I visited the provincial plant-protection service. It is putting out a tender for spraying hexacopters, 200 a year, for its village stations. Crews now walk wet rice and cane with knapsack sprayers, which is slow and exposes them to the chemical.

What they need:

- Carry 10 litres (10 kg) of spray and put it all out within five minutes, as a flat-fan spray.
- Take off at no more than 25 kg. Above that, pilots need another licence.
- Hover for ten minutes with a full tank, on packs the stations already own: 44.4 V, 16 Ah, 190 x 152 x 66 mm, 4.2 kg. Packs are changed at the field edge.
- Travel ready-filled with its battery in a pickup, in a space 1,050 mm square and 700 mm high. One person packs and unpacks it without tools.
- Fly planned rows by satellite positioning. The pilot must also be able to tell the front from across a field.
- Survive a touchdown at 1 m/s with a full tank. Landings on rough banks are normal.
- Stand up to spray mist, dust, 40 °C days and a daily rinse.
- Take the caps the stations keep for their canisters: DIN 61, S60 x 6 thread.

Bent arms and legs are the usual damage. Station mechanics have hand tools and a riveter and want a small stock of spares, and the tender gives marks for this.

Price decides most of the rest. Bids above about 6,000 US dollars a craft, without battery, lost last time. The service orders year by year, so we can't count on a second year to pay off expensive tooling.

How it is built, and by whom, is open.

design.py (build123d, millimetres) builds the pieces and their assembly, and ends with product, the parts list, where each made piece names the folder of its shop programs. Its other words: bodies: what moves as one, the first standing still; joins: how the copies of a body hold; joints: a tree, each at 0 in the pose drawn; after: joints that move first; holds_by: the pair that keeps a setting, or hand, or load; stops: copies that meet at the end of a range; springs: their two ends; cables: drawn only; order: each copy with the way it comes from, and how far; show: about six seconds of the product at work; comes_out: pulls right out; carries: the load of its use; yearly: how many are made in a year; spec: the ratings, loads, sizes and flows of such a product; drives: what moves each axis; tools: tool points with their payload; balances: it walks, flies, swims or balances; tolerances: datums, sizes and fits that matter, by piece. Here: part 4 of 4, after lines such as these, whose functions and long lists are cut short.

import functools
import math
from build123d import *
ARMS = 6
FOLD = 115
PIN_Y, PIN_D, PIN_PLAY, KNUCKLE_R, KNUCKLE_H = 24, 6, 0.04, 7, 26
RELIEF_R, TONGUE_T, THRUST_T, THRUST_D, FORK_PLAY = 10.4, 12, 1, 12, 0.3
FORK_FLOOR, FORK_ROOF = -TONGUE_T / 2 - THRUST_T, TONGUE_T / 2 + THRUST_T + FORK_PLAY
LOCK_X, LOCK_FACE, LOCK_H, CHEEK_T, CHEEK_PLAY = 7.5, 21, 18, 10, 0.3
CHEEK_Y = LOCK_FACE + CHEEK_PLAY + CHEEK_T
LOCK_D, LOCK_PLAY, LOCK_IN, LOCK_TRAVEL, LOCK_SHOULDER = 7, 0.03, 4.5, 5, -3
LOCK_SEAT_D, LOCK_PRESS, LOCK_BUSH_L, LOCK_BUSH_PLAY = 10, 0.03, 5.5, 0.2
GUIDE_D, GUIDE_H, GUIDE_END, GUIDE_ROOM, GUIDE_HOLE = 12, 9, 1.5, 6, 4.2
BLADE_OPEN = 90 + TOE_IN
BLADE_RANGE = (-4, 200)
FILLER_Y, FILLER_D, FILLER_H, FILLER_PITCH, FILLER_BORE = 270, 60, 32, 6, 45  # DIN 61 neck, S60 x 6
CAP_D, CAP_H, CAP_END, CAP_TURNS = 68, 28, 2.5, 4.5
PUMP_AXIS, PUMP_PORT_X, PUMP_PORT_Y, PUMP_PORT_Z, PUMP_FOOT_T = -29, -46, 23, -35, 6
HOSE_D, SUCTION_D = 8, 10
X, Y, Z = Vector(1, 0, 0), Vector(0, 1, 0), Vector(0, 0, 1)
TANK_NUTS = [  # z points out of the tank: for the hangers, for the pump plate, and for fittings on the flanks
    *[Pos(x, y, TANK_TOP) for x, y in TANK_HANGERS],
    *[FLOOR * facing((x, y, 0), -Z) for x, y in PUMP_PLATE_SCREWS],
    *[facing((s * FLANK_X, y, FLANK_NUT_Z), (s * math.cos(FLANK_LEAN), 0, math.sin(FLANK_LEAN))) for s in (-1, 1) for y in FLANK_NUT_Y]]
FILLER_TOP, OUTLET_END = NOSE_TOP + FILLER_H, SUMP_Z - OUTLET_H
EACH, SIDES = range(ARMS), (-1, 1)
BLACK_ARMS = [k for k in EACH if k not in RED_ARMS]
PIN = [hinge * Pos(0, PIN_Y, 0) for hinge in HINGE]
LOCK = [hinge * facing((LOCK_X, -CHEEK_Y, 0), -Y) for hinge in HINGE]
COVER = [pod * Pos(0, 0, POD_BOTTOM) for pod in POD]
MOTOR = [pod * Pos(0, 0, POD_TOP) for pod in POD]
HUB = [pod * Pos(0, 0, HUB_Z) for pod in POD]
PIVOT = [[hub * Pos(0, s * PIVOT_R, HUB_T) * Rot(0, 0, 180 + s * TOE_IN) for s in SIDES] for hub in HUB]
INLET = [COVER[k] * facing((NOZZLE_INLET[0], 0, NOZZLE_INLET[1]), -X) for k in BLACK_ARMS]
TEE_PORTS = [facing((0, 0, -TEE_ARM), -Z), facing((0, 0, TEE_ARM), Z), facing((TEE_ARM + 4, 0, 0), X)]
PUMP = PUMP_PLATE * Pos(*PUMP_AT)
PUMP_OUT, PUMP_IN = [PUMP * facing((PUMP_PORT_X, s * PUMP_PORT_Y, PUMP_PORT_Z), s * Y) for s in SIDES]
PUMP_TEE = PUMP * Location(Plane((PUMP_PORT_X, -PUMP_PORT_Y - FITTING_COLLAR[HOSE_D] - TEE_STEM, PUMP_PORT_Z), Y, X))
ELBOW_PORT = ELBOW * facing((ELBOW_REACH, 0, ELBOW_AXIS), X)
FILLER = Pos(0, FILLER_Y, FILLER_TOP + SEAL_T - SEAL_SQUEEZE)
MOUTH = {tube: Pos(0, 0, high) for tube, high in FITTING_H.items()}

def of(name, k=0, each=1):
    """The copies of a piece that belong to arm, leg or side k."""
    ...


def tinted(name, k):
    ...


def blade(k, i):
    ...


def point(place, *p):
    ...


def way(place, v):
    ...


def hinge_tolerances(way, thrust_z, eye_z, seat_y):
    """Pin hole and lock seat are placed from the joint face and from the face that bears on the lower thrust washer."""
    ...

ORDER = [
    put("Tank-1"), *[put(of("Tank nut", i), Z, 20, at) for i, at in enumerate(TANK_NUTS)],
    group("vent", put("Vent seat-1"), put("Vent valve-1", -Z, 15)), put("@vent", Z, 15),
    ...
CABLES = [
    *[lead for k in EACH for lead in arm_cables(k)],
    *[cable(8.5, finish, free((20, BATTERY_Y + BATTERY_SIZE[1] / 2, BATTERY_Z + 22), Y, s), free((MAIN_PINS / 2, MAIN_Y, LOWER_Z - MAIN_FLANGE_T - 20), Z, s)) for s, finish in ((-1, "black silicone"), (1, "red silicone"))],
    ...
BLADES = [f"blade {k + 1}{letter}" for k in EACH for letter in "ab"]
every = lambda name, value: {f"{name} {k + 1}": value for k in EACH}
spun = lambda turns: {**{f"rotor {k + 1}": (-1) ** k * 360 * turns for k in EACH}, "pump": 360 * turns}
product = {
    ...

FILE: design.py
    "joins": [
        *[join for k in EACH for join in (
            [*of("Stub tube", k), tinted("Root socket", k), "glue"], [*of("Stub tube", k), tinted("Fixed hinge half", k), "clamp"], [*of("Arm tube", k), tinted("Moving hinge half", k), "clamp"],
            [*of("Arm tube", k), tinted("Motor pod", k), "clamp"], [*of("Lock guide", k), tinted("Fixed hinge half", k), "press"], [*of("Lock bush", k), tinted("Moving hinge half", k), "press"],
            *[[rivet, *of(tube, k), "stake"] for rivet, tube in zip(of("Root rivet", k) + of("Arm rivet", k, 3), ("Stub tube", "Stub tube", "Arm tube", "Arm tube"))],
            *[[plug, *of("Speed controller", k), "press"] for plug in of("Phase plug", k, 3)],
            [*of("Arm fuse", k), "Distribution board-1", "solder"], [*of("Arm socket", k), "Distribution board-1", "solder"], [*of("Arm plug", k), *of("Arm socket", k), "press"])],
        *[join for j in range(4) for join in (
            [*of("Skid tee", j), *of("Skid", j // 2), "glue"], [*of("Skid sleeve", j), *of("Skid", j // 2), "press"], [*of("Skid plug", j), *of("Skid", j // 2), "press"],
            *[[*of("Leg", j), *of(name, j), "clamp"] for name in ("Skid tee", "Rail clamp", "Leg bracket")],
            [*of("Rail", j // 2), *of("Rail clamp", j), "glue"], [*of("Rail", j // 2), *of("Tank hanger", j), "clamp"], [*of("Arm tie", j), *of("Arm tube", j), "tie"])],
        *[join for i in (0, 1) for join in (
            [*of("Leg tie", i), *of("Leg", 2 * i + 1), "tie"], [*of("Leg tie", i), *of("Leg tee", i), "tie"], [*of("Battery strap", i), "Battery-1", "tie"], [*of("Battery strap", i), "Battery tray-1", "tie"],
            [*of("Outlet socket", i), "Distribution board-1", "solder"], [*of("Outlet plug", i), *of("Outlet socket", i), "press"])],
        *[[nut, "Tank-1", "press"] for nut in of("Tank nut", 0, len(TANK_NUTS))],
        ["Filler neck-1", "Tank-1", "weld"], ["Outlet neck-1", "Tank-1", "weld"], ["Vent seat-1", "Tank-1", "weld"], ["Vent valve-1", "Vent seat-1", "snap"],
        ["Pump tee-1", "Pump outlet fitting-1", "press"], ["Battery plug-1", "Battery socket-1", "press"],
        ["Lid gasket-1", "Upper plate-1", "glue"], ["Battery pad-1", "Battery tray-1", "glue"], ["Controller pad-1", "Controller deck-1", "glue"], ["Flight controller-1", "Controller pad-1", "glue"],
        ["Power module-1", "Lower plate-1", "glue"], ["Radio receiver-1", "Lower plate-1", "glue"], ["Pump driver-1", "Lower plate-1", "glue"],
        ["Mast-1", "Mast foot-1", "glue"], ["Antenna seat-1", "Mast-1", "glue"], ["Satellite antenna-1", "Antenna seat-1", "glue"],
        ["Grommet-1", "Upper plate-1", "snap"]],
    "joints": [
        *[{"name": f"lock {k + 1}", "type": "slide", "on": "frame", "moves": f"lock {k + 1}", "at": point(LOCK[k]), "axis": way(LOCK[k], Z), "range": [0, LOCK_TRAVEL]} for k in EACH],
        # The lock pin holds the open arm; the hinge pin's sprung washers hold the folded one
        *[{"name": f"fold {k + 1}", "type": "hinge", "on": "frame", "moves": f"arm {k + 1}", "at": point(PIN[k]), "axis": [0, 0, 1], "range": [0, FOLD],
           "after": {f"lock {k + 1}": LOCK_TRAVEL, f"lock {(k + 1) % ARMS + 1}": LOCK_TRAVEL, f"fold {(k + 1) % ARMS + 1}": 85},
           "holds_by": [*of("Lock pin", k), *of("Lock bush", k)]} for k in EACH],
        *[{"name": f"rotor {k + 1}", "type": "hinge", "on": f"arm {k + 1}", "moves": f"rotor {k + 1}", "at": point(HUB[k]), "axis": [0, 0, 1]} for k in EACH],
        *[{"name": BLADES[2 * k + i], "type": "hinge", "on": f"rotor {k + 1}", "moves": BLADES[2 * k + i], "at": point(PIVOT[k][i]), "axis": [0, 0, -SIDES[i]], "range": list(BLADE_RANGE),
           "holds_by": [of("Blade washer", k, 4)[2 * i + 1], blade(k, i)]} for k in EACH for i in (0, 1)],
        {"name": "pump", "type": "hinge", "on": "frame", "moves": "pump rotor", "at": point(PUMP, 0, 0, PUMP_AXIS), "axis": [1, 0, 0]},
        {"name": "filler cap", "type": "screw", "on": "frame", "moves": "filler cap", "at": point(FILLER), "axis": [0, 0, 1], "pitch": FILLER_PITCH, "range": [0, 360 * CAP_TURNS], "comes_out": True}],
    "stops": [
        *[{"joint": f"fold {k + 1}", "at": at, "between": [tinted("Moving hinge half", k), tinted("Fixed hinge half", k)]} for k in EACH for at in (0, FOLD)],
        *[{"joint": f"lock {k + 1}", "at": at, "between": [copy, *of("Lock guide", k)]} for k in EACH for at, copy in ((0, tinted("Lock knob", k)), (LOCK_TRAVEL, *of("Lock pin", k)))]],
    "springs": [{"copy": f"Lock spring-{k + 1}", "from": ["frame", point(LOCK[k], 0, 0, GUIDE_H - GUIDE_END)], "to": [f"lock {k + 1}", point(LOCK[k], 0, 0, LOCK_SHOULDER)]} for k in EACH],
    "drives": [
        # 0.056 N m/A. Hovering full, a propeller takes 1.2 N m for 44 N at 3,950 rpm; at the peak it gives 89 N at 5,600 rpm
        *[{"joint": f"rotor {k + 1}", "by": [*of("Motor stator", k), *of("Motor magnets", k)], "rated": 1.6, "peak": 2.4, "speed": 33600} for k in EACH],
        {"joint": "pump", "by": ["Pump body-1", "Pump rotor-1"], "rated": 0.15, "peak": 0.3, "speed": 18000}],
    "tools": [{"on": "Tank-1", "at": [0, 35, 182], "payload_kg": 10}],
    "balances": True,
    "carries": [{"on": ["Tank-1"], "newtons": 100}],
    "tolerances": {
        **dict.fromkeys(("Fixed hinge half", "Red fixed hinge half"), hinge_tolerances(-1, FORK_FLOOR, (FORK_FLOOR - KNUCKLE_H / 2) / 2, CHEEK_T / 2 - CHEEK_Y)),
        **dict.fromkeys(("Moving hinge half", "Red moving hinge half"), hinge_tolerances(1, -TONGUE_T / 2, 0, LOCK_BUSH_L / 2 - LOCK_FACE)),
        # The guide's press fit alone keeps the lock in its cheek
        "Lock guide": {"general": "ISO 2768-mK", "features": [{"at": [(LOCK_SEAT_D + LOCK_PRESS) / 2, 0, -CHEEK_T / 2], "size": "h6"}]}},
    "cables": CABLES,
    "order": ORDER,
    "show": [
        {"move": dict.fromkeys(BLADES, BLADE_OPEN), "seconds": 1},
        {"move": spun(5), "seconds": 3, "steady": True},
        {"move": {**dict.fromkeys(BLADES, 0), **every("lock", LOCK_TRAVEL)}, "seconds": 1},
        {"move": every("fold", FOLD), "seconds": 1.5}],
    "spec": {
        "grams": 15000,
        "volts": 44.4, "watts": 3550, "run_hours": 0.17,
        "flows": [
            {"of": "water", "bar": 0.02, "in": [0, FILLER_Y, FILLER_TOP - 5], "out": point(ELBOW_PORT, 0, 0, -8), "bore": 2},
            {"of": "water", "bar": 3.5, "in": point(PUMP_IN * MOUTH[SUCTION_D], 0, 0, -8), "out": point(PUMP_TEE * TEE_PORTS[0], 0, 0, -8), "bore": 4},
            *[{"of": "water", "bar": 3.5, "in": point(INLET[k] * MOUTH[HOSE_D], 0, 0, -8), "out": point(COVER[k], 0, 0, -81), "bore": 1} for k in BLACK_ARMS]],
        "loads": [{"on": tinted("Motor pod", k), "newtons": 90, "way": [0, 0, 1], "at": point(MOTOR[k])} for k in EACH]},
}
